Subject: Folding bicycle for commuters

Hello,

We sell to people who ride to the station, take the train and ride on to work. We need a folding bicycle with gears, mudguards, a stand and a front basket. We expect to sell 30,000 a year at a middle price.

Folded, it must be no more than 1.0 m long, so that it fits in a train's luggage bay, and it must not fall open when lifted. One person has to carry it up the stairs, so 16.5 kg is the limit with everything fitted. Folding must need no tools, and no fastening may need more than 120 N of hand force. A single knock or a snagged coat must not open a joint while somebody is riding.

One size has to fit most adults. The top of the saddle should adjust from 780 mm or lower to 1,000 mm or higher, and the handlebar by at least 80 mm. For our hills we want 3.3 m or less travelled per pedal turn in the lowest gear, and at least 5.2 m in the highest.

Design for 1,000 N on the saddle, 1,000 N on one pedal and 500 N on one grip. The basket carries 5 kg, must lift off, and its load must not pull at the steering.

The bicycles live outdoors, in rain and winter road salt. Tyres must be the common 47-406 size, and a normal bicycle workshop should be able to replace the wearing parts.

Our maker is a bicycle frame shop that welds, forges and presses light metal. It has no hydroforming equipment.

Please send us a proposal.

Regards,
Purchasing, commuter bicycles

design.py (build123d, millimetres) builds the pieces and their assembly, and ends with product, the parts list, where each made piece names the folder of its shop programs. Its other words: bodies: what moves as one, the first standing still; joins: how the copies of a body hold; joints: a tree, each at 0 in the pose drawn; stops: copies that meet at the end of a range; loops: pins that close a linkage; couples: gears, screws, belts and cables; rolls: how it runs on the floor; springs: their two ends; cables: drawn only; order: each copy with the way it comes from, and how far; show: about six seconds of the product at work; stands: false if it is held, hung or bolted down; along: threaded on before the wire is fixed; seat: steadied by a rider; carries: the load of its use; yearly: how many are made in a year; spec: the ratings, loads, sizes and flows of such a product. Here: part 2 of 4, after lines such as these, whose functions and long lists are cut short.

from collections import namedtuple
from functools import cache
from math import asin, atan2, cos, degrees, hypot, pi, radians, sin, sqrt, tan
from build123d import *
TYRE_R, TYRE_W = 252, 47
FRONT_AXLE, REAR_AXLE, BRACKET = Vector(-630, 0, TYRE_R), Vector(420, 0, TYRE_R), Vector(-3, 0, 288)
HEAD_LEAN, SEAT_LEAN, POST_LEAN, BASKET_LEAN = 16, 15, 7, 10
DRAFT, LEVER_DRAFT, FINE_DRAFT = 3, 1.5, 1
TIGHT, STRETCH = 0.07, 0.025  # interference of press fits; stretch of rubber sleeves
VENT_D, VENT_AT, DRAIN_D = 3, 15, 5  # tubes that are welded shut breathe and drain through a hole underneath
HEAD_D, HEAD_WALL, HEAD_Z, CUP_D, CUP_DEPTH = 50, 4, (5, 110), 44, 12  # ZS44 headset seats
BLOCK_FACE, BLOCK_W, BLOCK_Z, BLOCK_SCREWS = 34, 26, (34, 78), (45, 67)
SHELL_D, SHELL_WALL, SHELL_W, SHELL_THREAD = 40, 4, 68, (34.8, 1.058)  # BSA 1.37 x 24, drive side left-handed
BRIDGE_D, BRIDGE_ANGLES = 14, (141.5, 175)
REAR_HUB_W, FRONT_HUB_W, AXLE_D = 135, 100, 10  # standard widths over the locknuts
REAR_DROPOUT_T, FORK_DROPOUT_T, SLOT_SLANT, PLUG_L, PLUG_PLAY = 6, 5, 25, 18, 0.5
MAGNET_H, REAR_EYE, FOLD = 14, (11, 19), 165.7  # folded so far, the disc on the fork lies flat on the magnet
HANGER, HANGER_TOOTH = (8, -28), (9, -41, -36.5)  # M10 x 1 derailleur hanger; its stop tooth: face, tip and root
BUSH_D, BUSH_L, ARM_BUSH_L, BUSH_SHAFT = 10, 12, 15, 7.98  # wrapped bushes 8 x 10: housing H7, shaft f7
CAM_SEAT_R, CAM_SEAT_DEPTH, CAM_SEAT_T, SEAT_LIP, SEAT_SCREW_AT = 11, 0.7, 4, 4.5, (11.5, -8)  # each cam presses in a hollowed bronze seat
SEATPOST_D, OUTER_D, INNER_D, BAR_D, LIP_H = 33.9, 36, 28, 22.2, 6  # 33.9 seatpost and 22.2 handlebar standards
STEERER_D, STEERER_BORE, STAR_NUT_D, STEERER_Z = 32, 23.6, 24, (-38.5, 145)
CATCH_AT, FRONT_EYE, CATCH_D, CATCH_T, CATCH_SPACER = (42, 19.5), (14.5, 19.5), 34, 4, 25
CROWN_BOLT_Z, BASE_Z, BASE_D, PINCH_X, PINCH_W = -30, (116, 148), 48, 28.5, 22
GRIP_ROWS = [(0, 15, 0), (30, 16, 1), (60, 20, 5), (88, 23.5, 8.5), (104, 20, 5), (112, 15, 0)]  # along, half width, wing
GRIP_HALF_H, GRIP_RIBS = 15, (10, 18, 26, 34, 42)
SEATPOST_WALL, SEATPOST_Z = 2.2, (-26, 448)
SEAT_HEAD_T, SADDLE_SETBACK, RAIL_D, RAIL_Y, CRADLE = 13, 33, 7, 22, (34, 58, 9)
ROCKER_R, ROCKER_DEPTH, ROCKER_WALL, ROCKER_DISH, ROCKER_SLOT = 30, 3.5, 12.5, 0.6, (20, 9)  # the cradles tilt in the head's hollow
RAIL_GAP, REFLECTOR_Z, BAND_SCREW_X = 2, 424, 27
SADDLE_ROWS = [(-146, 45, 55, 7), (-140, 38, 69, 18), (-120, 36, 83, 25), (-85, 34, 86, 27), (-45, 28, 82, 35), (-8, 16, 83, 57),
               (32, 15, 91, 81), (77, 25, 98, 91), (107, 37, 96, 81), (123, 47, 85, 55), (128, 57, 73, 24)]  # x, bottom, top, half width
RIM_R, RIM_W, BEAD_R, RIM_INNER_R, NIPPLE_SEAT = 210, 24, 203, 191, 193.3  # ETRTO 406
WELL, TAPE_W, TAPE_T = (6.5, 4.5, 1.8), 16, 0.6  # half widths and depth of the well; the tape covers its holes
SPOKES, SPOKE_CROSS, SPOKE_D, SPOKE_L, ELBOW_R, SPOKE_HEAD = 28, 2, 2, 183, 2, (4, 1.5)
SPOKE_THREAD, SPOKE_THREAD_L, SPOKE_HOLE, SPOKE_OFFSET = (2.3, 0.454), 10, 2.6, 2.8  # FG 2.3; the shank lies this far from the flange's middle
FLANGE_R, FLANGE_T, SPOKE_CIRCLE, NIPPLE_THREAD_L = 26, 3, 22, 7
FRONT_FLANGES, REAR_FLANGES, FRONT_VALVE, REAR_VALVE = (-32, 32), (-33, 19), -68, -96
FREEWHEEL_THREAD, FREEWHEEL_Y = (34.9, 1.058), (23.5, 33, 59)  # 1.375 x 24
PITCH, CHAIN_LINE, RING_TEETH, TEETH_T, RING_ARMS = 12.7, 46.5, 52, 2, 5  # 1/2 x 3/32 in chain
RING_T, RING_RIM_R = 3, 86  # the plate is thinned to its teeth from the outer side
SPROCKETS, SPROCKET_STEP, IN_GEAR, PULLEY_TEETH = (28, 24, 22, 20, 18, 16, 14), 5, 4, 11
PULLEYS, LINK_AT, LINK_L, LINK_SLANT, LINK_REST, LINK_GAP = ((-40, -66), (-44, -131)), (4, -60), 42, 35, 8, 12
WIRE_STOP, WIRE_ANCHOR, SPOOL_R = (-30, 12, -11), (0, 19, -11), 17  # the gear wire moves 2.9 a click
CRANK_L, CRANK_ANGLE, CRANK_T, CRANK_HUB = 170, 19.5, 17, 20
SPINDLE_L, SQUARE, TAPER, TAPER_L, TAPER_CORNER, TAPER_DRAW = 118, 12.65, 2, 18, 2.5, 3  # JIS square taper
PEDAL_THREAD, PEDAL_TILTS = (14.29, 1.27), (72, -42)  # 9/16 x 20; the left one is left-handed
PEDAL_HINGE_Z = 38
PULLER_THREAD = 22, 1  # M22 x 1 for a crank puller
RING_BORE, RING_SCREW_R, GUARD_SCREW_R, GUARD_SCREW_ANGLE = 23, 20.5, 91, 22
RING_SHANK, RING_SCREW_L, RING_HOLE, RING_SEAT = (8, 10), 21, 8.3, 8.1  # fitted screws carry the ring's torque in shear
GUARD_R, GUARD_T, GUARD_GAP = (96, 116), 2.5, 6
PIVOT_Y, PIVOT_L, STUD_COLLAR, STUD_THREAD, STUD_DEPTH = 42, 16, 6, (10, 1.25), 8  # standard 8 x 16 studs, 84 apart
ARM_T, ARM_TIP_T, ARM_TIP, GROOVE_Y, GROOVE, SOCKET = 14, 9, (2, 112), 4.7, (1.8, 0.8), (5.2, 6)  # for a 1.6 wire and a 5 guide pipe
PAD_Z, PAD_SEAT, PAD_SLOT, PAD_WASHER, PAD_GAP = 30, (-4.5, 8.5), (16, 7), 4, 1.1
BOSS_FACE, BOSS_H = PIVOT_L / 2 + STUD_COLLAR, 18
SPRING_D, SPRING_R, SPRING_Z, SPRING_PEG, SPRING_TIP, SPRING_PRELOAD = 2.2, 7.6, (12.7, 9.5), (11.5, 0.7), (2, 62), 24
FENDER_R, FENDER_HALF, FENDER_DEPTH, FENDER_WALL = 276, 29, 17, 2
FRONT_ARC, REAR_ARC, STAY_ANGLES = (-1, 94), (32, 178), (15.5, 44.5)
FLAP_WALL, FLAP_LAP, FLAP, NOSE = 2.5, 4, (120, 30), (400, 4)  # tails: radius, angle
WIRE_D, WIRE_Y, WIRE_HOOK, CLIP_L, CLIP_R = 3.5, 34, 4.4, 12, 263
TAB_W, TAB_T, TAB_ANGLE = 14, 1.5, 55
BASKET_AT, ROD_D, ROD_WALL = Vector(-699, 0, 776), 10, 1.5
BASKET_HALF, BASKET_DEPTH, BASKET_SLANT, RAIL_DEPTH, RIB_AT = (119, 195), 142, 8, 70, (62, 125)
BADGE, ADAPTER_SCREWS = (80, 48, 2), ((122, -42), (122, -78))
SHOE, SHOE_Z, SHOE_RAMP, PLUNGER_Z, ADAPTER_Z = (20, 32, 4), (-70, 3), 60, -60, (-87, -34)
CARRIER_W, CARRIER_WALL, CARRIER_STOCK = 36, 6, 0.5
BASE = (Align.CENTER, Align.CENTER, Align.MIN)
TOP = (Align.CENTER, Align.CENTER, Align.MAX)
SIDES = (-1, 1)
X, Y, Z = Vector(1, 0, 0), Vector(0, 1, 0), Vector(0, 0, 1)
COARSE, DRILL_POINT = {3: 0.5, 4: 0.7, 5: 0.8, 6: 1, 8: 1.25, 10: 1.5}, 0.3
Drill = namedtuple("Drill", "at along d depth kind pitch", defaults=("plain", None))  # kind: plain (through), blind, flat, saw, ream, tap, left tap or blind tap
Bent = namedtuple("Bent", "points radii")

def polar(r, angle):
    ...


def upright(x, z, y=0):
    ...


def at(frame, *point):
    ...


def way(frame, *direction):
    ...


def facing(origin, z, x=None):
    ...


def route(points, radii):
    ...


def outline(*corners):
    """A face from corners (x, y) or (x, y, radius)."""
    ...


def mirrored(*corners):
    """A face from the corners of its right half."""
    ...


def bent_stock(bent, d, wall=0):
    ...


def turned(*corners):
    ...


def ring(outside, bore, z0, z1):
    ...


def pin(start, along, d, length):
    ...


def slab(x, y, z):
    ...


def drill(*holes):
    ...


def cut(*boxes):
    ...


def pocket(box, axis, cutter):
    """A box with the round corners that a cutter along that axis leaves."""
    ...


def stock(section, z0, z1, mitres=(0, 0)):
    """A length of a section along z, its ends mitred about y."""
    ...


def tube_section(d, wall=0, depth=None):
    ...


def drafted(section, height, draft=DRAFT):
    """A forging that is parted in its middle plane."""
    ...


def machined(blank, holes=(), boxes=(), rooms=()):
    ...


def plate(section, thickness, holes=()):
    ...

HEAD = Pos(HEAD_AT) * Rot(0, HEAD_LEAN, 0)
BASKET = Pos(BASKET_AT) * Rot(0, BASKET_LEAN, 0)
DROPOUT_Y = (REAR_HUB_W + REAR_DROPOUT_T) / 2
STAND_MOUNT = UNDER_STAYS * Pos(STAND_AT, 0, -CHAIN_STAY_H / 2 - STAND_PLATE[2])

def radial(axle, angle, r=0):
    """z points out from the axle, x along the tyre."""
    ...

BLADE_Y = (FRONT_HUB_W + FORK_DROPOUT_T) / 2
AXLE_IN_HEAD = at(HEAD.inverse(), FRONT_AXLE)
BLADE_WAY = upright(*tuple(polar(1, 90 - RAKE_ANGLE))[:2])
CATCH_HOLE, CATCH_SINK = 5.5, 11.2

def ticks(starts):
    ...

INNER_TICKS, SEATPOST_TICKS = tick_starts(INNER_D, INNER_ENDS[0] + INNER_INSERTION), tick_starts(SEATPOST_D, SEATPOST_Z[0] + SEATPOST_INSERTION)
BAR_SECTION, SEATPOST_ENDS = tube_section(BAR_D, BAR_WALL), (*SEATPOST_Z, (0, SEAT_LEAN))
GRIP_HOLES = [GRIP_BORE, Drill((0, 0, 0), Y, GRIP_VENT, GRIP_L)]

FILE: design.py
@cache
def make_grip():
    with BuildPart() as grip:
        for y, half, wing in GRIP_ROWS:
            with BuildSketch(Plane((wing, y, 0), x_dir=X, z_dir=Y)):
                Ellipse(half + 0.2, GRIP_HALF_H)
        loft()
        with Locations(*[facing(Y * y, Y) for y in GRIP_RIBS]):
            Torus(GRIP_HALF_H - 0.1, 1.2)
        drill(*GRIP_HOLES)
    return grip.part


def make_seatpost():
    return machined(stock(tube_section(SEATPOST_D, SEATPOST_WALL), *SEATPOST_ENDS), rooms=ticks(SEATPOST_TICKS))

ROCKER = Vector(SADDLE_SETBACK, 0, SEAT_HEAD_T / 2 - ROCKER_DEPTH + ROCKER_R)  # the saddle tilts about this point
ROCKER_RISE = sqrt(ROCKER_R ** 2 - (CRADLE[0] / 2) ** 2)
ROCKER_ROOM = ([ROCKER.X + s * ROCKER_SLOT[0] / 2 for s in SIDES], [s * ROCKER_SLOT[1] / 2 for s in SIDES], (ROCKER.Z - ROCKER_R - ROCKER_WALL - 0.5, SEAT_HEAD_T / 2))


def belly(centre, radius, plan):
    """What lies below z = 0 of a roller along y."""
    with BuildPart() as part:
        with BuildSketch(Plane((centre.X, 0, 0))):
            RectangleRounded(*plan, 3)
        extrude(amount=-12, taper=7)
        add(pin(centre - Y * plan[1], Y, 2 * radius, 2 * plan[1]), mode=Mode.INTERSECT)
    return part.part


def seat_head_forging():
    with BuildPart() as head:
        add(drafted(outline((-20, -20, 19), (SADDLE_SETBACK + 20, -17, 9), (SADDLE_SETBACK + 20, 17, 9), (-20, 20, 19)), SEAT_HEAD_T, 7))
        add(belly(ROCKER, ROCKER_R + ROCKER_WALL, (32, 26)))
        drill(Drill(ROCKER - Y * 25, Y, 2 * ROCKER_R, 50))
    return head.part


def make_seat_head():
    return machined(seat_head_forging(), rooms=[pocket(ROCKER_ROOM, Axis.Z, 8)])


def make_rocker_washer():
    radius = ROCKER_R + ROCKER_WALL
    hollow = Drill((-10, 0, CAM_SEAT_T + radius - ROCKER_DISH), X, 2 * radius, 20)
    return plate(mirrored((8.5, -8, 3), (8.5, 8, 3)), CAM_SEAT_T, [hollow, Drill((0, 0, 0), Z, 8.4, CAM_SEAT_T)])


def cradle_forging(upper):
    with BuildPart() as cradle:
        with BuildSketch():
            RectangleRounded(*CRADLE[:2], 5)
        extrude(amount=CRADLE[2], taper=7)
        drill(*[Drill((-CRADLE[0], s * RAIL_Y, CRADLE[2] + RAIL_GAP), X, RAIL_D, 2 * CRADLE[0]) for s in SIDES])
        if not upper:
            add(belly(Z * ROCKER_RISE, ROCKER_R, (CRADLE[0] + 1, 38)))
    return cradle.part


def cradle_holes(upper):
    return [Drill(Z * CRADLE[2], -Z, 8, CRADLE[2], "tap") if upper else Drill(Z * CRADLE[2], -Z, 8.5, CRADLE[2] + ROCKER_R - ROCKER_RISE)]


def make_cradle(upper):
    return machined(cradle_forging(upper), cradle_holes(upper))


# ---------------------------------------------------------------- wheels (axis z, valve on +x)
ELBOW = SPOKE_OFFSET + FLANGE_T / 2
SPOKE = Bent([-Z * (ELBOW + SPOKE_HEAD[1]), Vector(), X * SPOKE_L], [ELBOW_R])


def lacing(flanges):
    """For each spoke: its place, and its nipple's. Heads face in and out in turn, so that crossing spokes pass."""
    spokes = []
    for k in range(SPOKES):
        angle, lead = (k + 0.5) * 360 / SPOKES, 1 - 2 * (k // 2 % 2)
        elbow = polar(SPOKE_CIRCLE, angle + lead * SPOKE_CROSS * 720 / SPOKES) + Z * (flanges[k % 2] + lead * SPOKE_OFFSET)
        along = (polar(NIPPLE_SEAT, angle) - elbow).normalized()
        spokes.append((facing(elbow, (Z - along * along.Z) * lead, along), facing(polar(NIPPLE_SEAT, angle), along)))
    return spokes


@cache
def make_spoke():
    with BuildPart() as spoke:
        add(bent_stock(SPOKE, SPOKE_D))
        add([pin(SPOKE.points[0], Z, *SPOKE_HEAD), pin(SPOKE.points[-1], -X, SPOKE_THREAD[0], SPOKE_THREAD_L)])
    return spoke.part


@cache
def make_nipple():
    return turned((SPOKE_THREAD[0] / 2, -NIPPLE_THREAD_L), (1.25, -NIPPLE_THREAD_L), (1.25, -12), (2, -12), (2, 0), (3.2, 2.4 * DRILL_POINT), (3.2, 1.6), (2.2, 2.4), (SPOKE_THREAD[0] / 2, 2.4))


def rim_section():
    """x across the rim, y out from the axle: hooked walls, a well and a hollow under it."""
    w = RIM_W / 2
    with BuildSketch() as section:
        add(mirrored((4.5, RIM_INNER_R, 6), (w, 197.5, 4), (w, RIM_R, 0.6), (w - 2.4, RIM_R, 0.5), (w - 2.4, RIM_R - 1.6, 0.4), (w - 1.6, RIM_R - 2.2, 0.4),
                     (w - 1.6, BEAD_R, 0.5), (WELL[0], BEAD_R, 1), (WELL[1], BEAD_R - WELL[2], 1)))
        add(mirrored((4.2, NIPPLE_SEAT + 0.4, 3), (w - 1.6, 198.6, 1), (w - 1.6, BEAD_R - 1.4, 0.5), (7, BEAD_R - 1.4, 1), (5, BEAD_R - 3.2, 1)), mode=Mode.SUBTRACT)
    return section.sketch


def rim_holes(flanges):
    holes = [Drill(X * (BEAD_R + 1), -X, 8.2, 15)]
    for _, nipple in lacing(flanges):
        start, along = at(nipple, 0, 0, 11), way(nipple, 0, 0, -1)
        holes += [Drill(start, along, 7, 11 - (7 - 4) * DRILL_POINT, "blind"), Drill(start, along, 4.3, 15)]
    return holes


def make_rim(flanges):
    """A rolled hoop, flash butt welded opposite the valve."""
    with BuildPart() as rim:
        with BuildSketch(Plane((0, 0, 0), x_dir=Z, z_dir=Y)):
            add(rim_section())
        revolve(axis=Axis.Z)
        drill(*rim_holes(flanges))
    return rim.part


@cache
def make_rim_tape():
    (top, floor, depth), t = WELL, TAPE_T
    with BuildPart() as tape:
        with BuildSketch(Plane((0, 0, 0), x_dir=Z, z_dir=Y)):
            add(mirrored((floor, BEAD_R - depth, 1), (top, BEAD_R, 1), (TAPE_W / 2, BEAD_R), (TAPE_W / 2, BEAD_R + t), (top - 0.4 * t, BEAD_R + t, 1 + t), (floor - 0.4 * t, BEAD_R - depth + t, 1 - t)))
        revolve(axis=Axis.Z)
        drill(Drill(X * (BEAD_R + 1), -X, 9, 5))
    return tape.part


@cache
def make_tyre():
    w, bead, bed = TYRE_W / 2, RIM_W / 2 - 2.45, BEAD_R + TAPE_T + 0.05
    with BuildPart() as tyre:
        with BuildSketch(Plane((0, 0, 0), x_dir=Z, z_dir=Y)):
            add(mirrored((TAPE_W / 2 + 0.1, bed), (TAPE_W / 2 + 0.1, BEAD_R), (bead, BEAD_R), (bead, RIM_R + 0.3), (bead + 3.5, RIM_R + 0.3), (w + 1.5, 223, 20), (w - 4, TYRE_R, 17.5)))
            add(mirrored((6, bed + 1.5), (7, RIM_R + 3), (w - 2, 224, 16), (w - 7, TYRE_R - 4.5, 14)), mode=Mode.SUBTRACT)
            with Locations(*[(s * 9, TYRE_R - 0.6) for s in SIDES]):
                Circle(1, mode=Mode.SUBTRACT)
        revolve(axis=Axis.Z)
    return tyre.part


def make_valve():
    return turned((0, 164), (3.7, 164, 1.5), (4, 174), (3.4, 174), (3.4, 182), (4, 184), (4, BEAD_R - 1.7), (4.4, BEAD_R - 1.7), (4.4, BEAD_R + 0.4), (0, BEAD_R + 0.4))


def hub_ends(flanges):
    return flanges[0] - 8, FREEWHEEL_Y[1] if flanges == REAR_FLANGES else flanges[1] + 8


def make_hub_shell(flanges):
    (a, b), (z0, z1), t = flanges, hub_ends(flanges), FLANGE_T / 2
    right = [(19, b + t), (19, FREEWHEEL_Y[0]), (FREEWHEEL_THREAD[0] / 2, FREEWHEEL_Y[0]), (FREEWHEEL_THREAD[0] / 2, z1)] if flanges == REAR_FLANGES else [(16, b + t), (15, z1)]
    with BuildPart() as hub:
        add(turned((5.05, z0), (15, z0), (16, a - t), (SPOKE_CIRCLE - 0.5, a - t), (FLANGE_R, a - t + 1.1, 0.8), (FLANGE_R, a + t, 0.8), (16, a + t), (10, a + 12, 10), (10, b - 12, 10),
                   (16, b - t), (FLANGE_R, b - t, 0.8), (FLANGE_R, b + t - 1.1, 0.8), (SPOKE_CIRCLE - 0.5, b + t), *right, (5.05, z1)))
        for spoke, _ in lacing(flanges):
            up = way(spoke, 0, 0, 1)
            drill(Drill(at(spoke, 0, 0, -ELBOW), up, SPOKE_HOLE, ELBOW), Drill(at(spoke, 0, 0, -ELBOW), -up, 4.3, 2))
    return hub.part


def axle_nut_y(width):
    return width / 2 + (REAR_DROPOUT_T if width == REAR_HUB_W else FORK_DROPOUT_T)


def make_hub_axle(flanges, width):
    (z0, z1), end, r = hub_ends(flanges), axle_nut_y(width) + 13, AXLE_D / 2
    return turned((0, -end), (r, -end, 1), (r, -width / 2), (9, -width / 2), (9, z0 - 0.05), (r, z0 - 0.05), (r, z1 + 0.05), (9, z1 + 0.05), (9, width / 2), (r, width / 2), (r, end, 1), (0, end))


def make_spoke_reflector():
    with BuildPart() as lens:
        with BuildSketch(Plane.XY.offset(1.2)):
            add(outline((-13, -56, 3), (0, -57, 3), (12, 0, 200), (0, 57, 3), (-13, 56, 3), (-11, 0, 300)))
        extrude(amount=5)
        add(pin((0, 0, -2.5), Z, 10, 10))
        drill(Drill(-X * 6, X, SPOKE_D, 12))
        cut(((-6, 6), (-0.8, 0.8), (-3, 0)))
    return lens.part


# ---------------------------------------------------------------- drive
def pitch_radius(teeth):
    return PITCH / 2 / sin(pi / teeth)

def sprocket(teeth):
    """A roller's seat lies on +x."""
    flank = radians(22 + 180 / teeth)
    root = pitch_radius(teeth) - 4 / sin(flank)
    tip = root * sin(flank) / sin(radians(22))
    return outline(*[(*tuple(polar(tip if k % 2 else root, k * 180 / teeth))[:2], 1 if k % 2 else 4) for k in range(2 * teeth)])


CRANK_Y = CHAIN_LINE - TEETH_T / 2 + RING_T
RING_SCREWS = [polar(RING_SCREW_R, (k + 0.5) * 360 / RING_ARMS) for k in range(RING_ARMS)]
GUARD_SCREWS = [polar(GUARD_SCREW_R, k * 360 / RING_ARMS - GUARD_SCREW_ANGLE) for k in range(RING_ARMS)]


def chainring_blank():
    with BuildPart() as chainring:
        with BuildSketch():
            add(sprocket(RING_TEETH))
            Circle(RING_BORE / 2, mode=Mode.SUBTRACT)
            with PolarLocations(0, RING_ARMS):
                add(outline((17, 0, 8), (76, -44, 24), (98, 0, 40), (76, 44, 24)), mode=Mode.SUBTRACT)
            with PolarLocations(0, RING_ARMS, 180 / RING_ARMS):
                add(outline((70, 0, 3), (93, -16, 3), (93, 16, 3)), mode=Mode.SUBTRACT)
        extrude(amount=RING_T)
        drill(*[Drill(p, Z, RING_HOLE, RING_T) for p in RING_SCREWS], *[Drill(p, Z, 3.8, RING_T) for p in GUARD_SCREWS])
    return chainring.part


def make_chainring():
    return machined(chainring_blank(), rooms=[ring(2 * GUARD_R[1], 2 * RING_RIM_R, TEETH_T, RING_T)])


def make_chain_guard():
    inner, outer = GUARD_R
    with BuildPart() as guard:
        add(turned((inner, 0), (outer, 0), (outer - 0.2, GUARD_T + 1, 2), (inner + 0.2, GUARD_T, 1)))
        with Locations(*GUARD_SCREWS):
            add(turned((0, -GUARD_GAP), (3.8, -GUARD_GAP), (4, 0), (6.5, 0), (6.3, GUARD_T - 0.3, 1), (0, GUARD_T - 0.3)))
        drill(*[Drill(p - Z * GUARD_GAP, Z, 2.7, GUARD_GAP + GUARD_T) for p in GUARD_SCREWS])
    return guard.part


TAPER_END = SPINDLE_L / 2 - CRANK_Y - CRANK_HUB  # where the spindle ends in a crank
CRANK_MOUTH, CRANK_FLOOR = TAPER_END - TAPER_L, TAPER_END + TAPER_DRAW


def taper_width(z):
    return SQUARE + 2 * (TAPER_END - z) * tan(radians(TAPER))


def square_taper(ends, corner):
    with BuildPart() as taper:
        for z in ends:
            with BuildSketch(Plane.XY.offset(z)):
                RectangleRounded(taper_width(z), taper_width(z), corner)
        loft()
    return taper.part


def crank_forging(drive):
    """The arm runs along +x, parted on z = 0, with its outer face up."""
    hub = 28 if drive else 18
    spigot = RING_BORE / 2 - 0.5 if drive else hub - 3.5
    with BuildPart() as crank:
        with BuildSketch():
            add(outline((0, -16), (CRANK_L + 13.5, -13, 12.5), (CRANK_L + 13.5, 13, 12.5), (0, 16)))
        extrude(amount=CRANK_T / 2, taper=DRAFT)
        fillet(crank.edges().group_by(Axis.Z)[-1].filter_by(lambda e: e.center().X > 1), 3.5)
        mirror(about=Plane.XY)
        add(turned((0, CRANK_MOUTH), (spigot - 0.2, CRANK_MOUTH), (spigot, -CRANK_HUB), (hub - 1.2, -CRANK_HUB, 1.5), (hub, 0),
                   (hub - 0.6, CRANK_T / 2 + 1, 3), (0, CRANK_T / 2 + 1)))
        with BuildSketch(Plane((CRANK_L / 2 + 4, 0, -CRANK_T / 2))):  # lightening groove
            SlotOverall(CRANK_L - 48, 15)
        extrude(amount=4, taper=30, mode=Mode.SUBTRACT)
    return crank.part


BOLT_ROOM = Drill(Z * (CRANK_T / 2 + 1), -Z, PULLER_THREAD[0] - PULLER_THREAD[1], CRANK_T / 2 + 1 - CRANK_FLOOR, "flat")
PULLER_HOLE = Drill(BOLT_ROOM.at, -Z, PULLER_THREAD[0], 11, "tap", PULLER_THREAD[1])
RING_SEATS = [Drill(p - Z * CRANK_HUB, Z, RING_SEAT, RING_SHANK[1] - RING_T + 0.5, "flat") for p in RING_SCREWS]


def crank_holes(drive):
    holes = [Drill((CRANK_L, 0, CRANK_T / 2), -Z, PEDAL_THREAD[0], CRANK_T, "tap" if drive else "left tap", PEDAL_THREAD[1])]
    return holes + [Drill(seat.at + Z * seat.depth, Z, 6, 12, "blind tap") for seat in RING_SEATS] * drive


def make_crank(drive):
    with BuildPart() as crank:
        add(crank_forging(drive))
        drill(BOLT_ROOM, PULLER_HOLE, *RING_SEATS * drive, *crank_holes(drive))
        add(square_taper((CRANK_MOUTH, CRANK_FLOOR), TAPER_CORNER), mode=Mode.SUBTRACT)
    return crank.part


def make_dust_cap():
    return make_screw(PULLER_THREAD[0], 5, 26, 2, 1.5, 5)


def make_bracket_cartridge():
    r, w = SHELL_THREAD[0] / 2, SHELL_W / 2
    return turned((8.55, 14 - w), (15, 14 - w), (15, w - 14), (r, w - 14), (r, w), (r + 2.5, w), (r + 2.5, w + 2.5), (8.55, w + 2.5))


def make_bracket_cup():
    return ring(SHELL_THREAD[0], 17.1, -SHELL_W / 2, 14 - SHELL_W / 2)


SPINDLE_HALF = SPINDLE_L / 2


def make_spindle():
    with BuildPart() as spindle:
        Cylinder(8.5, SPINDLE_L - 2 * (TAPER_L + 2))
        with Locations(*[facing(Z * s * (CRANK_Y + CRANK_HUB), Z * s, X) for s in SIDES]):
            add(square_taper((CRANK_MOUTH - 2, TAPER_END), TAPER_CORNER + 0.8))
        drill(*[Drill(Z * s * SPINDLE_HALF, -Z * s, 8, 18) for s in SIDES])
    return spindle.part


def make_pedal_spindle():
    with BuildPart() as spindle:
        add(turned((0, -12), (PEDAL_THREAD[0] / 2, -12), (PEDAL_THREAD[0] / 2, 0), (9, 0), (9, 11), (5, 11), (5, 50), (7, 50), (7, 55, 1), (0, 55)))
        cut(*[((-9, 9), y, (2, 9)) for y in ((-9, -7.5), (7.5, 9))])
    return spindle.part


PEDAL_HALF = 36


@cache
def make_pedal_hub():
    with BuildPart() as hub:
        add([pin((0, 0, 11.1), Z, 24, 44.9), pin((-14.9, 0, PEDAL_HINGE_Z), X, 21, 29.8), pin((-21, 0, PEDAL_HINGE_Z), X, 8, 42)])
        drill(Drill((0, 0, 0), Z, 10.1, 50), Drill((0, 0, 49.9), Z, 15, 8))
    return hub.part


@cache
def make_pedal_body():
    """The platform, which folds up about its hub."""
    with BuildPart() as pedal:
        with BuildSketch(Plane.XZ):
            add(mirrored((15, 60), (15, 14), (PEDAL_HALF, 26, 6), (PEDAL_HALF, 104, 6)))
            for x, z, width in ((26.5, 47, 7), (20, 81, 18)):
                with Locations(*[(s * x, z) for s in SIDES]):
                    RectangleRounded(width, 28, 3, mode=Mode.SUBTRACT)
        extrude(amount=10.5, both=True)
        add(pin((0, 0, 60), Z, 24, 47))
        with Locations(*[(s * 32.5, 0, z) for s in SIDES for z in range(36, 100, 12)]):  # studs
            Box(4, 24, 4)
        with Locations(*[(s * x, t * 4, 104) for s in SIDES for t in SIDES for x in (17, 26)]):
            Box(7, 6, 6, mode=Mode.SUBTRACT)
        drill(Drill((-21.1, 0, PEDAL_HINGE_Z), X, 8.1, 42.2), Drill((0, 0, 104), Z, 17, 4))
    return pedal.part


def make_pedal_reflector():
    return plate(mirrored((6, -26, 2), (6, 26, 2)), 2)


def make_freewheel():
    z0, z1, z2 = FREEWHEEL_Y
    with BuildPart() as freewheel:
        add(turned((FREEWHEEL_THREAD[0] / 2, z0), (22, z0), (22, z2), (12, z2), (12, z1 + 1), (FREEWHEEL_THREAD[0] / 2, z1 + 1)))
        for k, teeth in enumerate(SPROCKETS):
            with BuildSketch(Plane.XY.offset(CHAIN_LINE + (k - IN_GEAR) * SPROCKET_STEP - 0.9)):
                add(sprocket(teeth))
                Circle(21, mode=Mode.SUBTRACT)
            extrude(amount=1.8)
    return freewheel.part


def chain_pins():
    """In the wheel plane. Each wheel: centre, teeth, the way the chain wraps it, and the angle of a roller's seat."""
    axle = Vector(REAR_AXLE.X, REAR_AXLE.Z)
    wheels = [(Vector(BRACKET.X, BRACKET.Z), RING_TEETH, -1, 180 - CRANK_ANGLE), (axle, SPROCKETS[IN_GEAR], -1, REAR_VALVE),
              (axle + Vector(PULLEYS[0]), PULLEY_TEETH, 1, 0), (axle + Vector(PULLEYS[1]), PULLEY_TEETH, -1, 0)]
    runs, wraps, pins = [], [], []
    for (a, na, sa, _), (b, nb, sb, _) in zip(wheels, wheels[1:] + wheels[:1]):
        runs.append(degrees(atan2((b - a).Y, (b - a).X) - asin((sb * pitch_radius(nb) - sa * pitch_radius(na)) / (b - a).length)))
    for k, (centre, teeth, sense, seat) in enumerate(wheels):
        first, step = sense * (runs[k - 1] - sense * 90 - seat), 360 / teeth
        last = first + sense * (runs[k] - runs[k - 1]) % 360
        wraps.append([centre + polar(pitch_radius(teeth), seat + sense * i * step) for i in range(round(first / step), round(last / step) + 1)])
    for wrap, following in zip(wraps, wraps[1:] + wraps[:1]):
        links = max(round((following[0] - wrap[-1]).length / PITCH), 1)
        pins += wrap + [wrap[-1] + (following[0] - wrap[-1]) * i / links for i in range(1, links)]
    return pins


def make_chain():
    pins = chain_pins()
    across = [(pins[(k + 1) % len(pins)] - pins[k - 1]).normalized().cross(Z) for k in range(len(pins))]
    edges = []
    for s in SIDES:  # waisted side plates
        corners = []
        for p, q, u, v in zip(pins, pins[1:] + pins[:1], across, across[1:] + across[:1]):
            corners += [p + u * s * 4.4, (p + q) / 2 + (u + v).normalized() * s * 2.5]
        edges.append(outline(*[(c.X, c.Y, 0 if k % 2 else 7) for k, c in enumerate(corners)]))
    outer, inner = sorted(edges, key=lambda f: -f.area)
    with BuildPart() as chain:
        with BuildSketch(Plane.XY.offset(1.2), Plane.XY.offset(-3.4)):
            add(Face(outer.outer_wire(), [inner.outer_wire()]))
        extrude(amount=2.2)
        add([pin(p - Z * 1.2, Z, 7, 2.4) for p in pins])
    return chain.part


# The derailleur lies about the rear axle, with z toward -y. Its slanted parallelogram lowers the cage toward the larger sprockets.
HANGER_FACE = DROPOUT_Y + REAR_DROPOUT_T / 2
LINK_ROOT = Pos(*LINK_AT, -HANGER_FACE - 8) * Rot(LINK_SLANT - 90, 0, 0) * Rot(0, 0, 180)  # x forward, y inward
LINK_END = LINK_ROOT * Pos(polar(LINK_L, -LINK_REST))


def link_fork(side):
    """Two pins between two cheeks, which reach back on that side."""
    with BuildPart() as fork:
        add([slab(sorted((-4 * side, 9 * side)), (-10, 10), z) for z in ((-9.1, -6.1), (6.1, 9.1))])
        add([slab(sorted((6 * side, 12 * side)), (-10, 10), (-9.1, 9.1)), *[pin((0, s * LINK_GAP / 2, -7), Z, 4, 14) for s in SIDES]])
    return fork.part


def make_derailleur():
    (x, y), (face, tip, root) = HANGER, HANGER_TOOTH
    with BuildPart() as knuckle:
        with BuildSketch(Plane.XY.offset(-HANGER_FACE)):
            add(outline((x - 11, y + 11, 10), (x - 11, y - 12, 8), (12, -48, 4), (12, -68, 2), (24, -68, 2), (24, -82, 3), (34, -82, 3), (34, -50, 20), (x + 11, y + 11, 10)))
        extrude(amount=-16)
        add([LINK_ROOT * link_fork(-1), slab((face, face + 8), (tip, root - 1), (-HANGER_FACE, 5 - HANGER_FACE))])  # the stop bears on the hanger's tooth
        drill(Drill((x, y, 0), -Z, 10.1, 100), Drill((x, y, -HANGER_FACE - 10), -Z, 16.2, 10))
    return knuckle.part


def make_derailleur_link(outer):
    with BuildPart() as link:
        with BuildSketch(Plane((LINK_L / 2, 0, 0))):
            SlotCenterToCenter(LINK_L, 7)
            with GridLocations(LINK_L, 0, 2, 1):
                Circle(2.05, mode=Mode.SUBTRACT)
        extrude(amount=6, both=True)
        if outer:  # an arm for the gear wire
            with BuildSketch(Plane.XY.offset(WIRE_ANCHOR[2] - 1.5)):
                SlotCenterPoint((Vector(WIRE_ANCHOR[:2]) + X * LINK_L / 2) / 2, WIRE_ANCHOR[:2], 7)
            extrude(amount=3)
            add(pin(X * LINK_L / 2, -Z, 6, -WIRE_ANCHOR[2]))
    return link.part


def make_derailleur_cage():
    (gx, gy), (tx, ty) = PULLEYS
    with BuildPart() as cage:
        with BuildSketch(Plane.XY.offset(-CHAIN_LINE + 4.2), Plane.XY.offset(-CHAIN_LINE - 5.7)):
            add(outline((gx + 13, gy + 14, 11), (gx - 13, gy + 14, 11), (gx - 7, gy - 32, 20), (tx - 14, ty - 20, 10), (tx + 38, ty - 20, 4),
                        (tx + 40, ty + 2, 4), (tx + 20, ty + 12, 10), (gx + 6, gy - 30, 20)))
            with Locations((tx + 29, ty - 8)):
                SlotOverall(14, 7, mode=Mode.SUBTRACT)
        extrude(amount=1.5)
        add([pin((*p, -CHAIN_LINE - 7), Z, 9, 14) for p in PULLEYS])
        add([pin((gx, gy, -CHAIN_LINE - 5), -Z, 26, 16), pin((gx - 11, gy + 5, -CHAIN_LINE - 14), -Z, 14, 28), LINK_END * link_fork(1)])
    return cage.part


@cache
def make_pulley():
    with BuildPart() as pulley:
        with BuildSketch():
            add(sprocket(PULLEY_TEETH))
        extrude(amount=1, both=True)
        Cylinder(8, 8.2)
        Cylinder(4.55, 8.2, mode=Mode.SUBTRACT)
    return pulley.part


# ---------------------------------------------------------------- brakes (an arm stands along y, turns about z, and -x is inward)
ARM_HOLES = [Drill(-Z * PIVOT_L / 2, Z, BUSH_D, PIVOT_L, "ream"), Drill((*SPRING_TIP, -ARM_T / 2), Z, 2.5, ARM_T)]
PAD_SEATS = [(sorted((x, x + s)), (PAD_Z - 14, PAD_Z + 14), (-ARM_T / 2, ARM_T / 2)) for s, x in zip(SIDES, PAD_SEAT)]
PAD_ROOM = ((PAD_SEAT[0] - 0.5, PAD_SEAT[1]), [PAD_Z + s * PAD_SLOT[0] / 2 for s in SIDES], [s * PAD_SLOT[1] / 2 for s in SIDES])
TIP_X, TIP_Y = ARM_TIP
# On one arm a screw and washer flatten the wire in a groove half as deep as the wire is thick.
ANCHOR_HOLE = Drill((*ARM_TIP, -ARM_TIP_T / 2), Z, 6, ARM_TIP_T, "tap")
ANCHOR_GROOVE = (TIP_X - 8, TIP_X + 8), [TIP_Y + GROOVE_Y + s * GROOVE[0] / 2 for s in SIDES], (ARM_TIP_T / 2 - GROOVE[1], ARM_TIP_T / 2)
# On the other the guide pipe sits in a socket. With the arms squeezed it pulls out, the wire leaves by the slot, and the brake opens.
PIPE_SOCKET = Drill((TIP_X + 8, TIP_Y, 0), -X, *SOCKET, "flat")
PIPE_SLOT = (TIP_X - 8, TIP_X + 8), (TIP_Y - 1, TIP_Y + 8), (-1, 1)


def arm_forging():
    (x, y), inner, outer, hub = ARM_TIP, PAD_SEAT[0] - 0.5, PAD_SEAT[1] + 0.5, PIVOT_L / 2 - 0.1
    with BuildPart() as arm:
        add(drafted(outline((outer, -9, 8.5), (outer, 54, 100), (x + 3.5, y - 12, 10), (x + 7.5, y - 5, 5), (x + 7, y + 7, 5), (x - 7, y + 7, 5), (x - 7.5, y - 5, 5),
                            (x - 3.5, y - 12, 10), (inner, 54, 100), (inner, 13, 10), (-9, 5, 8), (-9, -9, 8.5)), ARM_T))
        with BuildSketch(Plane((0, 0, 0), x_dir=Z, z_dir=-X)):
            add(mirrored((ARM_T / 2, -10), (ARM_T / 2, 48), (ARM_TIP_T / 2, y - 14), (ARM_TIP_T / 2, y + 10)))
        extrude(amount=12, both=True, mode=Mode.INTERSECT)
        add(turned((0, -hub), (7.5, -hub), (8, 0), (7.5, hub), (0, hub)))
    return arm.part


@cache
def make_brake_arm(pipe):
    hole, box = (PIPE_SOCKET, PIPE_SLOT) if pipe else (ANCHOR_HOLE, ANCHOR_GROOVE)
    return machined(arm_forging(), [*ARM_HOLES, hole], [*PAD_SEATS, box], [pocket(PAD_ROOM, Axis.X, 6)])


def spring(side):
    """A peg in the boss, a turn and a half round the stud, and a long leg hooked in the arm."""
    r, (first, last) = SPRING_R, SPRING_Z
    coil = [(x * r, y * r, first + (last - first) * k / 5) for k, (x, y) in enumerate(((1, -1), (-1, -1), (-1, 1), (1, 1), (1, -1), (-1, -1)))]
    points = [(*SPRING_PEG, first + 8), (*SPRING_PEG, first), *coil, (-r, 14, last), (*SPRING_TIP, last), (*SPRING_TIP, last - 8)]
    return Bent([Vector(x, y, side * z) for x, y, z in points], [3.3, *[r] * 6, 20, 3.3])


@cache
def make_brake_spring(side):
    return bent_stock(spring(side), SPRING_D)


TENSION_Z = 4  # a set screw shifts the spring's peg in its hole, to centre the brake


def boss_holes(boss):
    """The face that the stud sits on is z = 0; +x is outboard."""
    return [Drill((boss.notch_at[0], -BOSS_H / 2, boss.notch_at[1]), Y, boss.notch, BOSS_H, "saw"), Drill((SPRING_PEG[0], 0, 0), Z, 6, 8, "blind"),
            Drill((SPRING_PEG[0], -BOSS_H / 2, TENSION_Z), Y, 4, BOSS_H, "tap"), Drill((0, 0, 0), Z, STUD_THREAD[0], boss.length, "tap", STUD_THREAD[1])]


@cache
def make_brake_boss(boss):
    with BuildSketch() as section:
        with Locations(((boss.width - BOSS_H) / 2, 0)):
            RectangleRounded(boss.width, BOSS_H, 2)
    return machined(stock(section.sketch, 0, boss.length), boss_holes(boss))


STUD_L = STUD_COLLAR + PIVOT_L


@cache
def make_brake_stud():
    r, shank = STUD_THREAD[0] / 2, BUSH_SHAFT / 2
    stud = turned((0, -STUD_DEPTH), (r, -STUD_DEPTH), (r, 0), (6, 0), (6, STUD_COLLAR), (shank, STUD_COLLAR), (shank, STUD_L), (3, STUD_L), (3, STUD_L - 13), (0, STUD_L - 13))
    return machined(stud, boxes=[((-6, 6), y, (1, STUD_COLLAR)) for y in ((-6, -5), (5, 6))])


PAD_REACH = PIVOT_Y + PAD_SEAT[0] - RIM_W / 2 - PAD_GAP


@cache
def make_brake_pad():
    """With the inner pair of its spherical washers."""
    with BuildPart() as pad:
        with BuildSketch(Plane.XY.offset(-PAD_REACH)):
            with BuildLine() as line:
                ThreePointArc((-23, -1.3), (0, 0), (23, -1.3))
            SlotArc(line.wire(), 8)
        extrude(amount=13)
        add(turned((0, 13 - PAD_REACH), (3.5, 13 - PAD_REACH), (3.5, -8), (5.5, -7), (5.5, -5), (6.5, -5), (6.5, 0), (3, 0), (3, 24), (0, 24)))
    return pad.part


@cache
def make_pad_washer():
    return turned((3.2, 0), (6.5, 0), (6.5, PAD_WASHER / 2), (5.5, PAD_WASHER / 2), (6, PAD_WASHER), (3.2, PAD_WASHER))


LEVER_PIVOT, LEVER_CABLE = (22, 3), 54  # the long pull that V-brakes need
PINCH_AT, SHIFTER_PINCH = 19, Pos(0, 0, 2) * Rot(90, 0, 0)


def pinch(place=Pos()):
    """The ears and slit of a clamp round the bar (along y), for a screw along z."""
    add(place * slab((-PINCH_AT - 4.5, -13), (-4, 4), (-6, 6)))
    add(place * slab((-30, -10), (-60, 60), (-1, 1)), mode=Mode.SUBTRACT)
    drill(*[Drill(at(place, -PINCH_AT, 0, 0), way(place, Z * s), d, 6) for s, d in zip(SIDES, (4, 4.3))])


@cache
def make_lever_bracket():
    """Clamps on the bar, which runs along y."""
    with BuildPart() as bracket:
        add(pin(-Y * 7, Y, 30, 14))
        with BuildSketch():
            add(outline((10, -7), (40, -22, 5), (60, -22, 3), (60, -10, 3), (42, 14, 6), (10, 7)))
        extrude(amount=8, both=True)
        add(pin((LEVER_CABLE, -22, 0), -Y, 10, 14))
        with BuildSketch():
            add(outline((16, -2), (62, -2), (62, 20), (16, 20)))
        extrude(amount=4.2, both=True, mode=Mode.SUBTRACT)
        add(pin((*LEVER_PIVOT, -8), Z, 5, 16))
        pinch()
        drill(Drill(-Y * 20, Y, BAR_D, 40))
    return bracket.part


def make_lever_blade():
    with BuildPart() as lever:
        with BuildSketch():
            add(outline((17.5, -1.5, 4), (58, -1.5, 2), (66, 25, 20), (70, 75, 60), (83, 104, 4), (74, 108, 4), (62, 76, 60), (56, 24, 12), (17.5, 6, 4)))
        extrude(amount=4, both=True)
        drill(Drill((*LEVER_PIVOT, -5), Z, 5.1, 10))
    return lever.part


def make_shifter_housing():
    with BuildPart() as housing:
        add(turned((BAR_D / 2, -2), (16, -2), (16, 6.5), (26, 8, 3), (26, 20, 2), (12.5, 20), (12.5, 49), (15, 49), (15, 51), (BAR_D / 2, 51)))
        add(pin((0, 20, 13), X, 10, 36))
        pinch(SHIFTER_PINCH)
    return housing.part


def make_shifter_barrel():
    with BuildPart() as barrel:
        add(turned((12.55, 20.05), (22, 20.05), (17.5, 30, 10), (17, 48.95), (12.55, 48.95)))
        with Locations((0, 0, 39)), PolarLocations(17, 12):
            Box(2, 3, 16)
    return barrel.part


def make_bell():
    with BuildPart() as bell:
        add(pin(-Y * 5, Y, 28, 10))
        add(turned((0, 12), (4, 12), (4, 22), (17, 22), (16, 38, 13), (0, 39)))
        add([slab((0, 27), (-3, 3), (17, 21)), pin((24, 0, 21), Z, 6, 16), slab((19, 35), (-5, 5), (37, 40))])
        drill(Drill(-Y * 6, Y, BAR_D, 12))
    return bell.part


# ---------------------------------------------------------------- fenders (axle along y, symmetric about +z)
def crown(grow, foot=0):
    """The fender's outside, grown by so much."""
    edge = FENDER_R - FENDER_DEPTH - foot
    return mirrored((FENDER_HALF + grow + 0.2 * foot, edge), (FENDER_HALF + grow - 0.2 * (FENDER_DEPTH + grow), FENDER_R + grow, 16 + grow))


def arched(section, start, arc):
    with BuildPart() as part:
        with BuildSketch(Plane.YZ.rotated((0, start, 0))):
            add(section)
        revolve(axis=Axis.Y, revolution_arc=arc)
    return part.part

def fender_holes(arc):
    front = arc == FRONT_ARC
    rivets = [STAY_ANGLES[not front], arc[0] + FLAP_LAP / 2]
    rivets += [arc[1] - FLAP_LAP / 2, TAB_ANGLE] if front else []
    holes = [(angle, 4.2) for angle in rivets] + [(angle, 5.5) for angle in BRIDGE_ANGLES if not front]
    places = [(radial(Vector(), 90 + angle - sum(arc) / 2, FENDER_R), d) for angle, d in holes]
    return [Drill(at(place, 0, 0, 1), way(place, 0, 0, -1), d, FENDER_WALL + 2) for place, d in places]


def fender_moulding(arc):
    return arched(crown(0) - crown(-FENDER_WALL), (arc[0] - arc[1]) / 2, arc[1] - arc[0])


def make_fender(arc):
    return machined(fender_moulding(arc), fender_holes(arc))


def flap_body(section, tail, extra=0):
    """Laps over the fender's end at -x and curls away from the tyre at +x."""
    with BuildPart() as body:
        add(arched(section, -FLAP_LAP - extra, FLAP_LAP + extra))
        with BuildSketch(Plane.YZ):
            add(section)
        revolve(axis=Axis(Z * (FENDER_R + tail[0]), -Y), revolution_arc=tail[1] + extra)
    return body.part


FLAP_RIVET = radial(Vector(), 90 + FLAP_LAP / 2, FENDER_R + FLAP_WALL)


@cache
def make_flap(tail):
    reach, half = (tail[0] - FLAP_WALL) * sin(radians(tail[1])), FENDER_HALF + 4
    with BuildPart() as flap:
        add(flap_body(crown(FLAP_WALL) - crown(0), tail))
        with BuildSketch():
            add(outline((-30, -half), (4, -half), (reach, -19, 14), (reach, 19, 14), (4, half), (-30, half)))
        extrude(amount=2 * FENDER_R, mode=Mode.INTERSECT)
        drill(Drill(at(FLAP_RIVET, 0, 0, 1), way(FLAP_RIVET, 0, 0, -1), 4.2, 5))
    return flap.part


CLIP_TOP, CLIP_SIDE = FENDER_R + 3, WIRE_Y + WIRE_D / 2 + 6.5
CLIP_FOOT = FENDER_R - FENDER_DEPTH - 2
CLIP_HOLES = [Drill((0, s * CLIP_SIDE, CLIP_R), -Y * s, 1.7, CLIP_SIDE - WIRE_Y) for s in SIDES]


def clip_room():
    with BuildPart() as room:
        with BuildSketch(Plane.YZ):
            add(crown(0, 6))
        extrude(amount=3 * CLIP_L, both=True)
    return room.part


def clip_moulding():
    with BuildPart() as clip:
        with BuildSketch(Plane.YZ):
            add(crown(3))
            add(mirrored((CLIP_SIDE + 0.1, CLIP_FOOT), (CLIP_SIDE - 0.1, CLIP_R + 6, 2)))
        extrude(amount=CLIP_L, both=True)
        with BuildSketch(Plane.XY.offset(CLIP_FOOT)):
            plan = [(CLIP_L / 2 + 1.5, 15), (CLIP_L / 2, 27), (CLIP_L / 2, WIRE_Y + 3), (2.7, WIRE_Y + 5.5), (2.7, 2 * CLIP_SIDE)]
            add(mirrored(*[(x, -y) for x, y in plan[::-1]], *plan))
        extrude(amount=30, taper=2, mode=Mode.INTERSECT)
        add(clip_room(), mode=Mode.SUBTRACT)
        drill(Drill(Z * CLIP_TOP, -Z, 4.2, 4))
        with Locations(*[(0, s * WIRE_Y, CLIP_FOOT) for s in SIDES]):
            Cone(2, 2.25, 20, align=BASE, mode=Mode.SUBTRACT)
    return clip.part


@cache
def make_stay_clip():
    return machined(clip_moulding(), CLIP_HOLES)


FORK_DROPOUTS = [HEAD * facing(AXLE_IN_HEAD + Y * s * BLADE_Y, -Y, BLADE_WAY) for s in SIDES]
REAR_DROPOUTS = [facing(REAR_AXLE + Y * s * DROPOUT_Y, -Y, X) for s in SIDES]
CLIPS = [radial(axle, angle) for axle, angle in zip((FRONT_AXLE, REAR_AXLE), STAY_ANGLES)]


def stay_run(rear):
    """The eye's screw in the wheel plane, the way from there to the clip, and the dropout's outer face."""
    eye = at(REAR_DROPOUTS[0], *REAR_EYE, 0) if rear else at(FORK_DROPOUTS[0], FRONT_EYE[0], -FRONT_EYE[1], 0)
    eye = upright(eye.X, eye.Z)
    return eye, at(CLIPS[rear], 0, 0, CLIP_R) - eye, axle_nut_y(REAR_HUB_W if rear else FRONT_HUB_W)


def wire_stay(rear):
    _, run, face = stay_run(rear)
    r, end, dip = WIRE_HOOK, run.length, WIRE_Y - face - WIRE_D / 2
    points = [(4, -r, 0), (-r, -r, 0), (-r, r, 0), (6, r, 0), (15, 0, 0), (50, 0, 0), (end - 22, 0, dip), (end + 10, 0, dip)]
    return Bent([Vector(p) for p in points], [r, r, 6, 6, 20, 20])


@cache
def make_wire_stay(rear):
    return bent_stock(wire_stay(rear), WIRE_D)


TAB_FOOT = HEAD.inverse() * radial(FRONT_AXLE, TAB_ANGLE, FENDER_R + TAB_T / 2)
TAB_X = (STEERER_D + TAB_T) / 2
TAB_WAY = way(TAB_FOOT, 1, 0, 0)
TAB = Bent([upright(TAB_X, CROWN_BOLT_Z + 9), TAB_FOOT.position + TAB_WAY * (TAB_X - TAB_FOOT.position.X) / TAB_WAY.X, at(TAB_FOOT, 8, 0, 0)], [1.5 * TAB_T])
TAB_HOLES = [Drill((0, 0, CROWN_BOLT_Z), X, 6.4, 20), Drill(at(TAB_FOOT, 0, 0, 2), way(TAB_FOOT, 0, 0, -1), 4.2, 4)]


def make_fender_tab():
    with BuildPart() as tab:
        with BuildSketch(Plane(TAB.points[0], x_dir=X, z_dir=-Z)):
            Rectangle(TAB_T, TAB_W)
        sweep(path=route(*TAB))
        drill(*TAB_HOLES)
    return tab.part


# ---------------------------------------------------------------- basket (its rim lies on z = 0)
SLANT = radians(BASKET_SLANT)
RAIL_HALF = (BASKET_HALF[0] - RAIL_DEPTH * tan(SLANT) - ROD_D / cos(SLANT),
             BASKET_HALF[1] - RAIL_DEPTH * tan(SLANT) / cos(SLANT) - ROD_D * hypot(1, tan(SLANT) / cos(SLANT)))


def hoop(half, radius):
    a, b = half
    return Bent([Vector(p) for p in ((a, 0.1), (a, b), (-a, b), (-a, -b), (a, -b), (a, -0.1))], [radius] * 4)


def rib(half, depth, radius, gap):
    down = Vector(-sin(SLANT), 0, -cos(SLANT))
    right = [X * half + down * gap, X * half + down * depth / cos(SLANT)]
    return Bent([*right, *[upright(-p.X, p.Z) for p in right[::-1]]], [radius] * 2)


BASKET_RIM, BASKET_RAIL = hoop(BASKET_HALF, 55), hoop(RAIL_HALF, 44)  # the ends of each are welded to the shoe
LONG_RIB = rib(BASKET_HALF[0], BASKET_DEPTH, 60, ROD_D / 2)
CROSS_RIB = rib(BASKET_HALF[1], (BASKET_DEPTH - ROD_D) / cos(SLANT), 55, ROD_D / 2 * (1 / cos(SLANT) + tan(SLANT)))


def basket_vent(bent):
    return [Drill((bent.points[1] + bent.points[2] - Z * ROD_D) / 2, Z, VENT_D, ROD_WALL + 1)]


def make_basket_tube(bent):
    return machined(bent_stock(bent, ROD_D, ROD_WALL), basket_vent(bent))


def make_badge():
    return plate(mirrored((BADGE[0] / 2, -BADGE[1] / 2, 18), (BADGE[0] / 2, BADGE[1] / 2, 18)), BADGE[2])


SHOE_X, SHOE_BACK = RAIL_HALF[0] + ROD_D / 2, BASKET_HALF[0] - ROD_D / 2  # the shoe lies outside the rail and inside the rim
SHOE_HOLES = [Drill(Z * PLUNGER_Z, -X, 6.2, SHOE_BACK - SHOE_X)]
SHOE_ENDS = (*SHOE_Z, (SHOE_RAMP, 0))  # its ramp pushes the plunger back


def shoe_section(play=0):
    neck, wing, x = SHOE[0] / 2 + play, SHOE[1] / 2 + play, -SHOE[2] - play
    half = [(SHOE_X - SHOE_BACK, neck), (x, neck), (x, wing), (play, wing)]
    return outline(*half, *[(a, -b) for a, b in half[::-1]])


def make_basket_shoe():
    return machined(stock(shoe_section(), *SHOE_ENDS), SHOE_HOLES)


ADAPTER_HALF = CARRIER_W / 2 + 4


def make_adapter():
    """The shoe drops into its T-slot; the plunger's pin keeps it there."""
    with BuildPart() as adapter:
        add(slab((SHOE_X + 1, 130), (-ADAPTER_HALF, ADAPTER_HALF), ADAPTER_Z))
        fillet(adapter.edges().filter_by(Axis.Y), 2)
        cut(((SHOE_BACK + 2.5, 140), (-CARRIER_W / 2, CARRIER_W / 2), (-100, 0)))
        add(Pos(SHOE_BACK, 0, 0) * stock(shoe_section(0.1), *SHOE_ENDS), mode=Mode.SUBTRACT)
        add(pin((SHOE_BACK + 1, 0, PLUNGER_Z), X, 14, 19))
        drill(Drill((SHOE_X, 0, PLUNGER_Z), X, 6.1, 40), *[Drill((x, -30, z), Y, 4.3, 60) for x, z in ADAPTER_SCREWS])
    return adapter.part


def make_plunger():
    return turned((0, -4.5), (3, -4.5, 1), (3, 20), (6, 20), (6, 24), (13, 27), (13, 31, 2), (0, 33))


CARRIER = HEAD * Rot(90, 0, 0)
CARRIER_EYES = [at(CARRIER.inverse() * BASKET, x, 0, z) for x, z in ADAPTER_SCREWS]
CARRIER_HOLES = [*[Drill(p + Z * s * CARRIER_W / 2, -Z * s, 4, 10, "blind tap") for p in CARRIER_EYES for s in SIDES],
                 *[Drill((-BLOCK_FACE + 1, z, 0), -X, 6.4, CARRIER_WALL + 2) for z in BLOCK_SCREWS]]


def carrier_casting():
    """A looped strap that leaves one eye, rests on the head tube's block and returns to the other."""
    foot = CARRIER_STOCK - BLOCK_FACE - CARRIER_WALL / 2
    strap = [CARRIER_EYES[0], *[Vector(p) for p in ((-109, 148), (-80, 98), (-64, 79), (foot, 80), (foot, 30), (-78, 34), (-95, 82), (-112, 103))], CARRIER_EYES[1]]
    with BuildPart() as carrier:
        for line in (route(strap, [22, 40, 18, 4, 4, 28, 30, 18]), route([Vector(-94, 83), Vector(-81, 101)], [])):
            add(drafted(Face(line.offset_2d(CARRIER_WALL / 2)), CARRIER_W, FINE_DRAFT))
        with Locations(*CARRIER_EYES):
            add(drafted(tube_section(10), CARRIER_W, FINE_DRAFT))
    return carrier.part


def make_carrier():
    return machined(carrier_casting(), CARRIER_HOLES, [((-BLOCK_FACE, 0), (0, 100), (-CARRIER_W, CARRIER_W))])


# ---------------------------------------------------------------- bought units
def make_saddle():
    """The origin lies between the rails, at the clamp."""
    with BuildPart() as saddle:
        for x, low, high, half in SADDLE_ROWS:
            side = [(half * u, low + (high - low) * v) for u, v in ((0.6, 0.86), (0.95, 0.5), (0.93, 0.06), (0.5, 0.12))]
            with BuildSketch(Plane.YZ.offset(x)):
                with BuildLine():
                    Spline((0, high), *side, (0, low + (high - low) * 0.22), *[(-y, z) for y, z in side[::-1]], periodic=True)
                make_face()
        loft()
        for s in SIDES:
            add(bent_stock(Bent([Vector(-72, s * 10, 52), Vector(-43, s * RAIL_Y, 0), Vector(66, s * RAIL_Y, 0)], [14]), RAIL_D))
            with Locations((76, s * 32, 0)):  # elastomer springs
                add(turned((0, -10), (15, -10, 5), (18, 4), (16, 16), (19, 48), (0, 48)))
        with BuildSketch(Plane.XY.offset(-4)):  # carrying handle
            add(outline((56, -44, 10), (122, -36, 16), (122, 36, 16), (56, 44, 10)))
            add(outline((98, -24, 5), (113, -24, 6), (113, 24, 6), (98, 24, 5)), mode=Mode.SUBTRACT)
        extrude(amount=10)
    return saddle.part


def make_reflector_band():
    with BuildPart() as band:
        Cylinder(SEATPOST_D / 2 + 2.5, 13)
        add([slab((15, 46), (-6, 6), (-6, 6)), pin((42, -8, 0), Y, 13, 16)])
        with Locations(REFLECTOR_LENS):
            Box(42, 22, 5, align=TOP)
        Cylinder(SEATPOST_D / 2, 13, mode=Mode.SUBTRACT)
        cut(((10, 34), (-1, 1), (-7, 7)), ((33, 35), (-6, 1), (-7, 7)))
        drill(Drill((BAND_SCREW_X, 0, 0), -Y, 4.3, 6), Drill((BAND_SCREW_X, 0, 0), Y, 4, 6))
    return band.part


REFLECTOR_LENS = Pos(57, 0, -19) * Rot(0, 90 - SEAT_LEAN - 4, 0)


def make_reflector_lens():
    return plate(mirrored((23, -18, 5), (23, 18, 5)), 9)


STAND_PIVOT, STAND_UP, STAND_DOWN = Vector(112, -30, 222), Vector(277, -58, -18), Vector(-60, -219, -166)  # on it the bicycle leans 12 degrees
STAND = facing(STAND_PIVOT, STAND_UP.cross(STAND_DOWN), STAND_UP)
STAND_SWING = STAND_UP.get_angle(STAND_DOWN)


def make_stand_body():
    with BuildPart() as body:
        add(slab((-18, 18), (-30, 18), (-22, 0)))
        fillet(body.edges().filter_by(Axis.Z), 6)
        with Locations(STAND_MOUNT.inverse() * STAND):
            Cylinder(21, 26)
            Cylinder(13.1, 14.2, mode=Mode.SUBTRACT)
            add(stock(outline((-7, -7), (40, -7), (40, 40), tuple(polar(40, STAND_SWING) + polar(7, STAND_SWING + 90))[:2]), -7.1, 7.1), mode=Mode.SUBTRACT)
            Cylinder(4, 20)
        drill(Drill((0, 0, 0), -Z, 10, 17))
    return body.part


def make_stand_leg():
    with BuildPart() as leg:
        Cylinder(13, 14)
        with Locations(facing((0, 0, 0), X)):
            add(turned((0, 0), (7, 0), (7, 240), (10.5, 240, 2), (11.5, 281, 7), (0, 281)))
        Cylinder(4.05, 14, mode=Mode.SUBTRACT)
    return leg.part


def make_headset_cup():
    """ZS44 cup with its ball bearing; its flange lies below z = 0."""
    return turned((18, -5), (26, -5, 1), (26, 0), ((CUP_D + TIGHT) / 2, 0), ((CUP_D + TIGHT) / 2, 10), (18, 10))


def make_headset_race(bore, cover):
    return turned((bore / 2, -5 - cover), (21, -5 - cover), (22, -5.05), (17.95, -5.05), (17.95, 3), (bore / 2, 3))


def make_star_nut():
    r = (STAR_NUT_D + TIGHT) / 2
    return turned((3, 0), (r, 0), (r, -1), (5, -1), (5, -11), (r, -11), (r, -12), (3, -12))


def make_magnet():
    return turned((CATCH_HOLE / 2, 0), (7, 0), (7, 6), (13.5, 7), (13.5, MAGNET_H, 1), (CATCH_SINK / 2, MAGNET_H), (CATCH_HOLE / 2, MAGNET_H - (CATCH_SINK - CATCH_HOLE) / 2))


@cache
def make_rivet_nut():
    return turned((2.5, -12), (3.45, -12), (3.45, 0), (5, 0), (5, 1), (2.8, 1), (2.8, -6.5), (2.5, -6.5))


@cache
def make_screw(d, length, head, height, edge=0.5, socket=0, shoulder=()):
    with BuildPart() as screw:
        shank = [(d / 2, -shoulder[1]), (shoulder[0] / 2, -shoulder[1]), (shoulder[0] / 2, 0)] if shoulder else [(d / 2, 0)]
        add(turned((0, -length), (d / 2, -length), *shank, (head / 2, 0), (head / 2, height, edge), (0, height)))
        with BuildSketch(Plane.XY.offset(height)):
            RegularPolygon((socket or 0.7 * d) / 2, 6, major_radius=False)
        extrude(amount=-0.55 * height, mode=Mode.SUBTRACT)
    return screw.part


def make_cap_screw(d, length):
    return make_screw(d, length, {5: 8.5, 6: 10, 8: 13, 10: 16}[d], d, socket={5: 4, 6: 5, 8: 6, 10: 8}[d])


def make_button_screw(d, length):
    return make_screw(d, length, {3: 5.7, 4: 7.6, 5: 9.5, 6: 10.5}[d], 0.55 * d, 0.5 * d, {3: 2, 4: 2.5, 5: 3, 6: 4}[d])


@cache
def make_set_screw(length):
    """M4, with its top on z = 0."""
    with BuildPart() as screw:
        add(turned((0, -length), (1.25, -length), (2, 0.75 - length), (2, 0), (0, 0)))
        with BuildSketch():
            RegularPolygon(1, 6, major_radius=False)
        extrude(amount=-1.5, mode=Mode.SUBTRACT)
    return screw.part
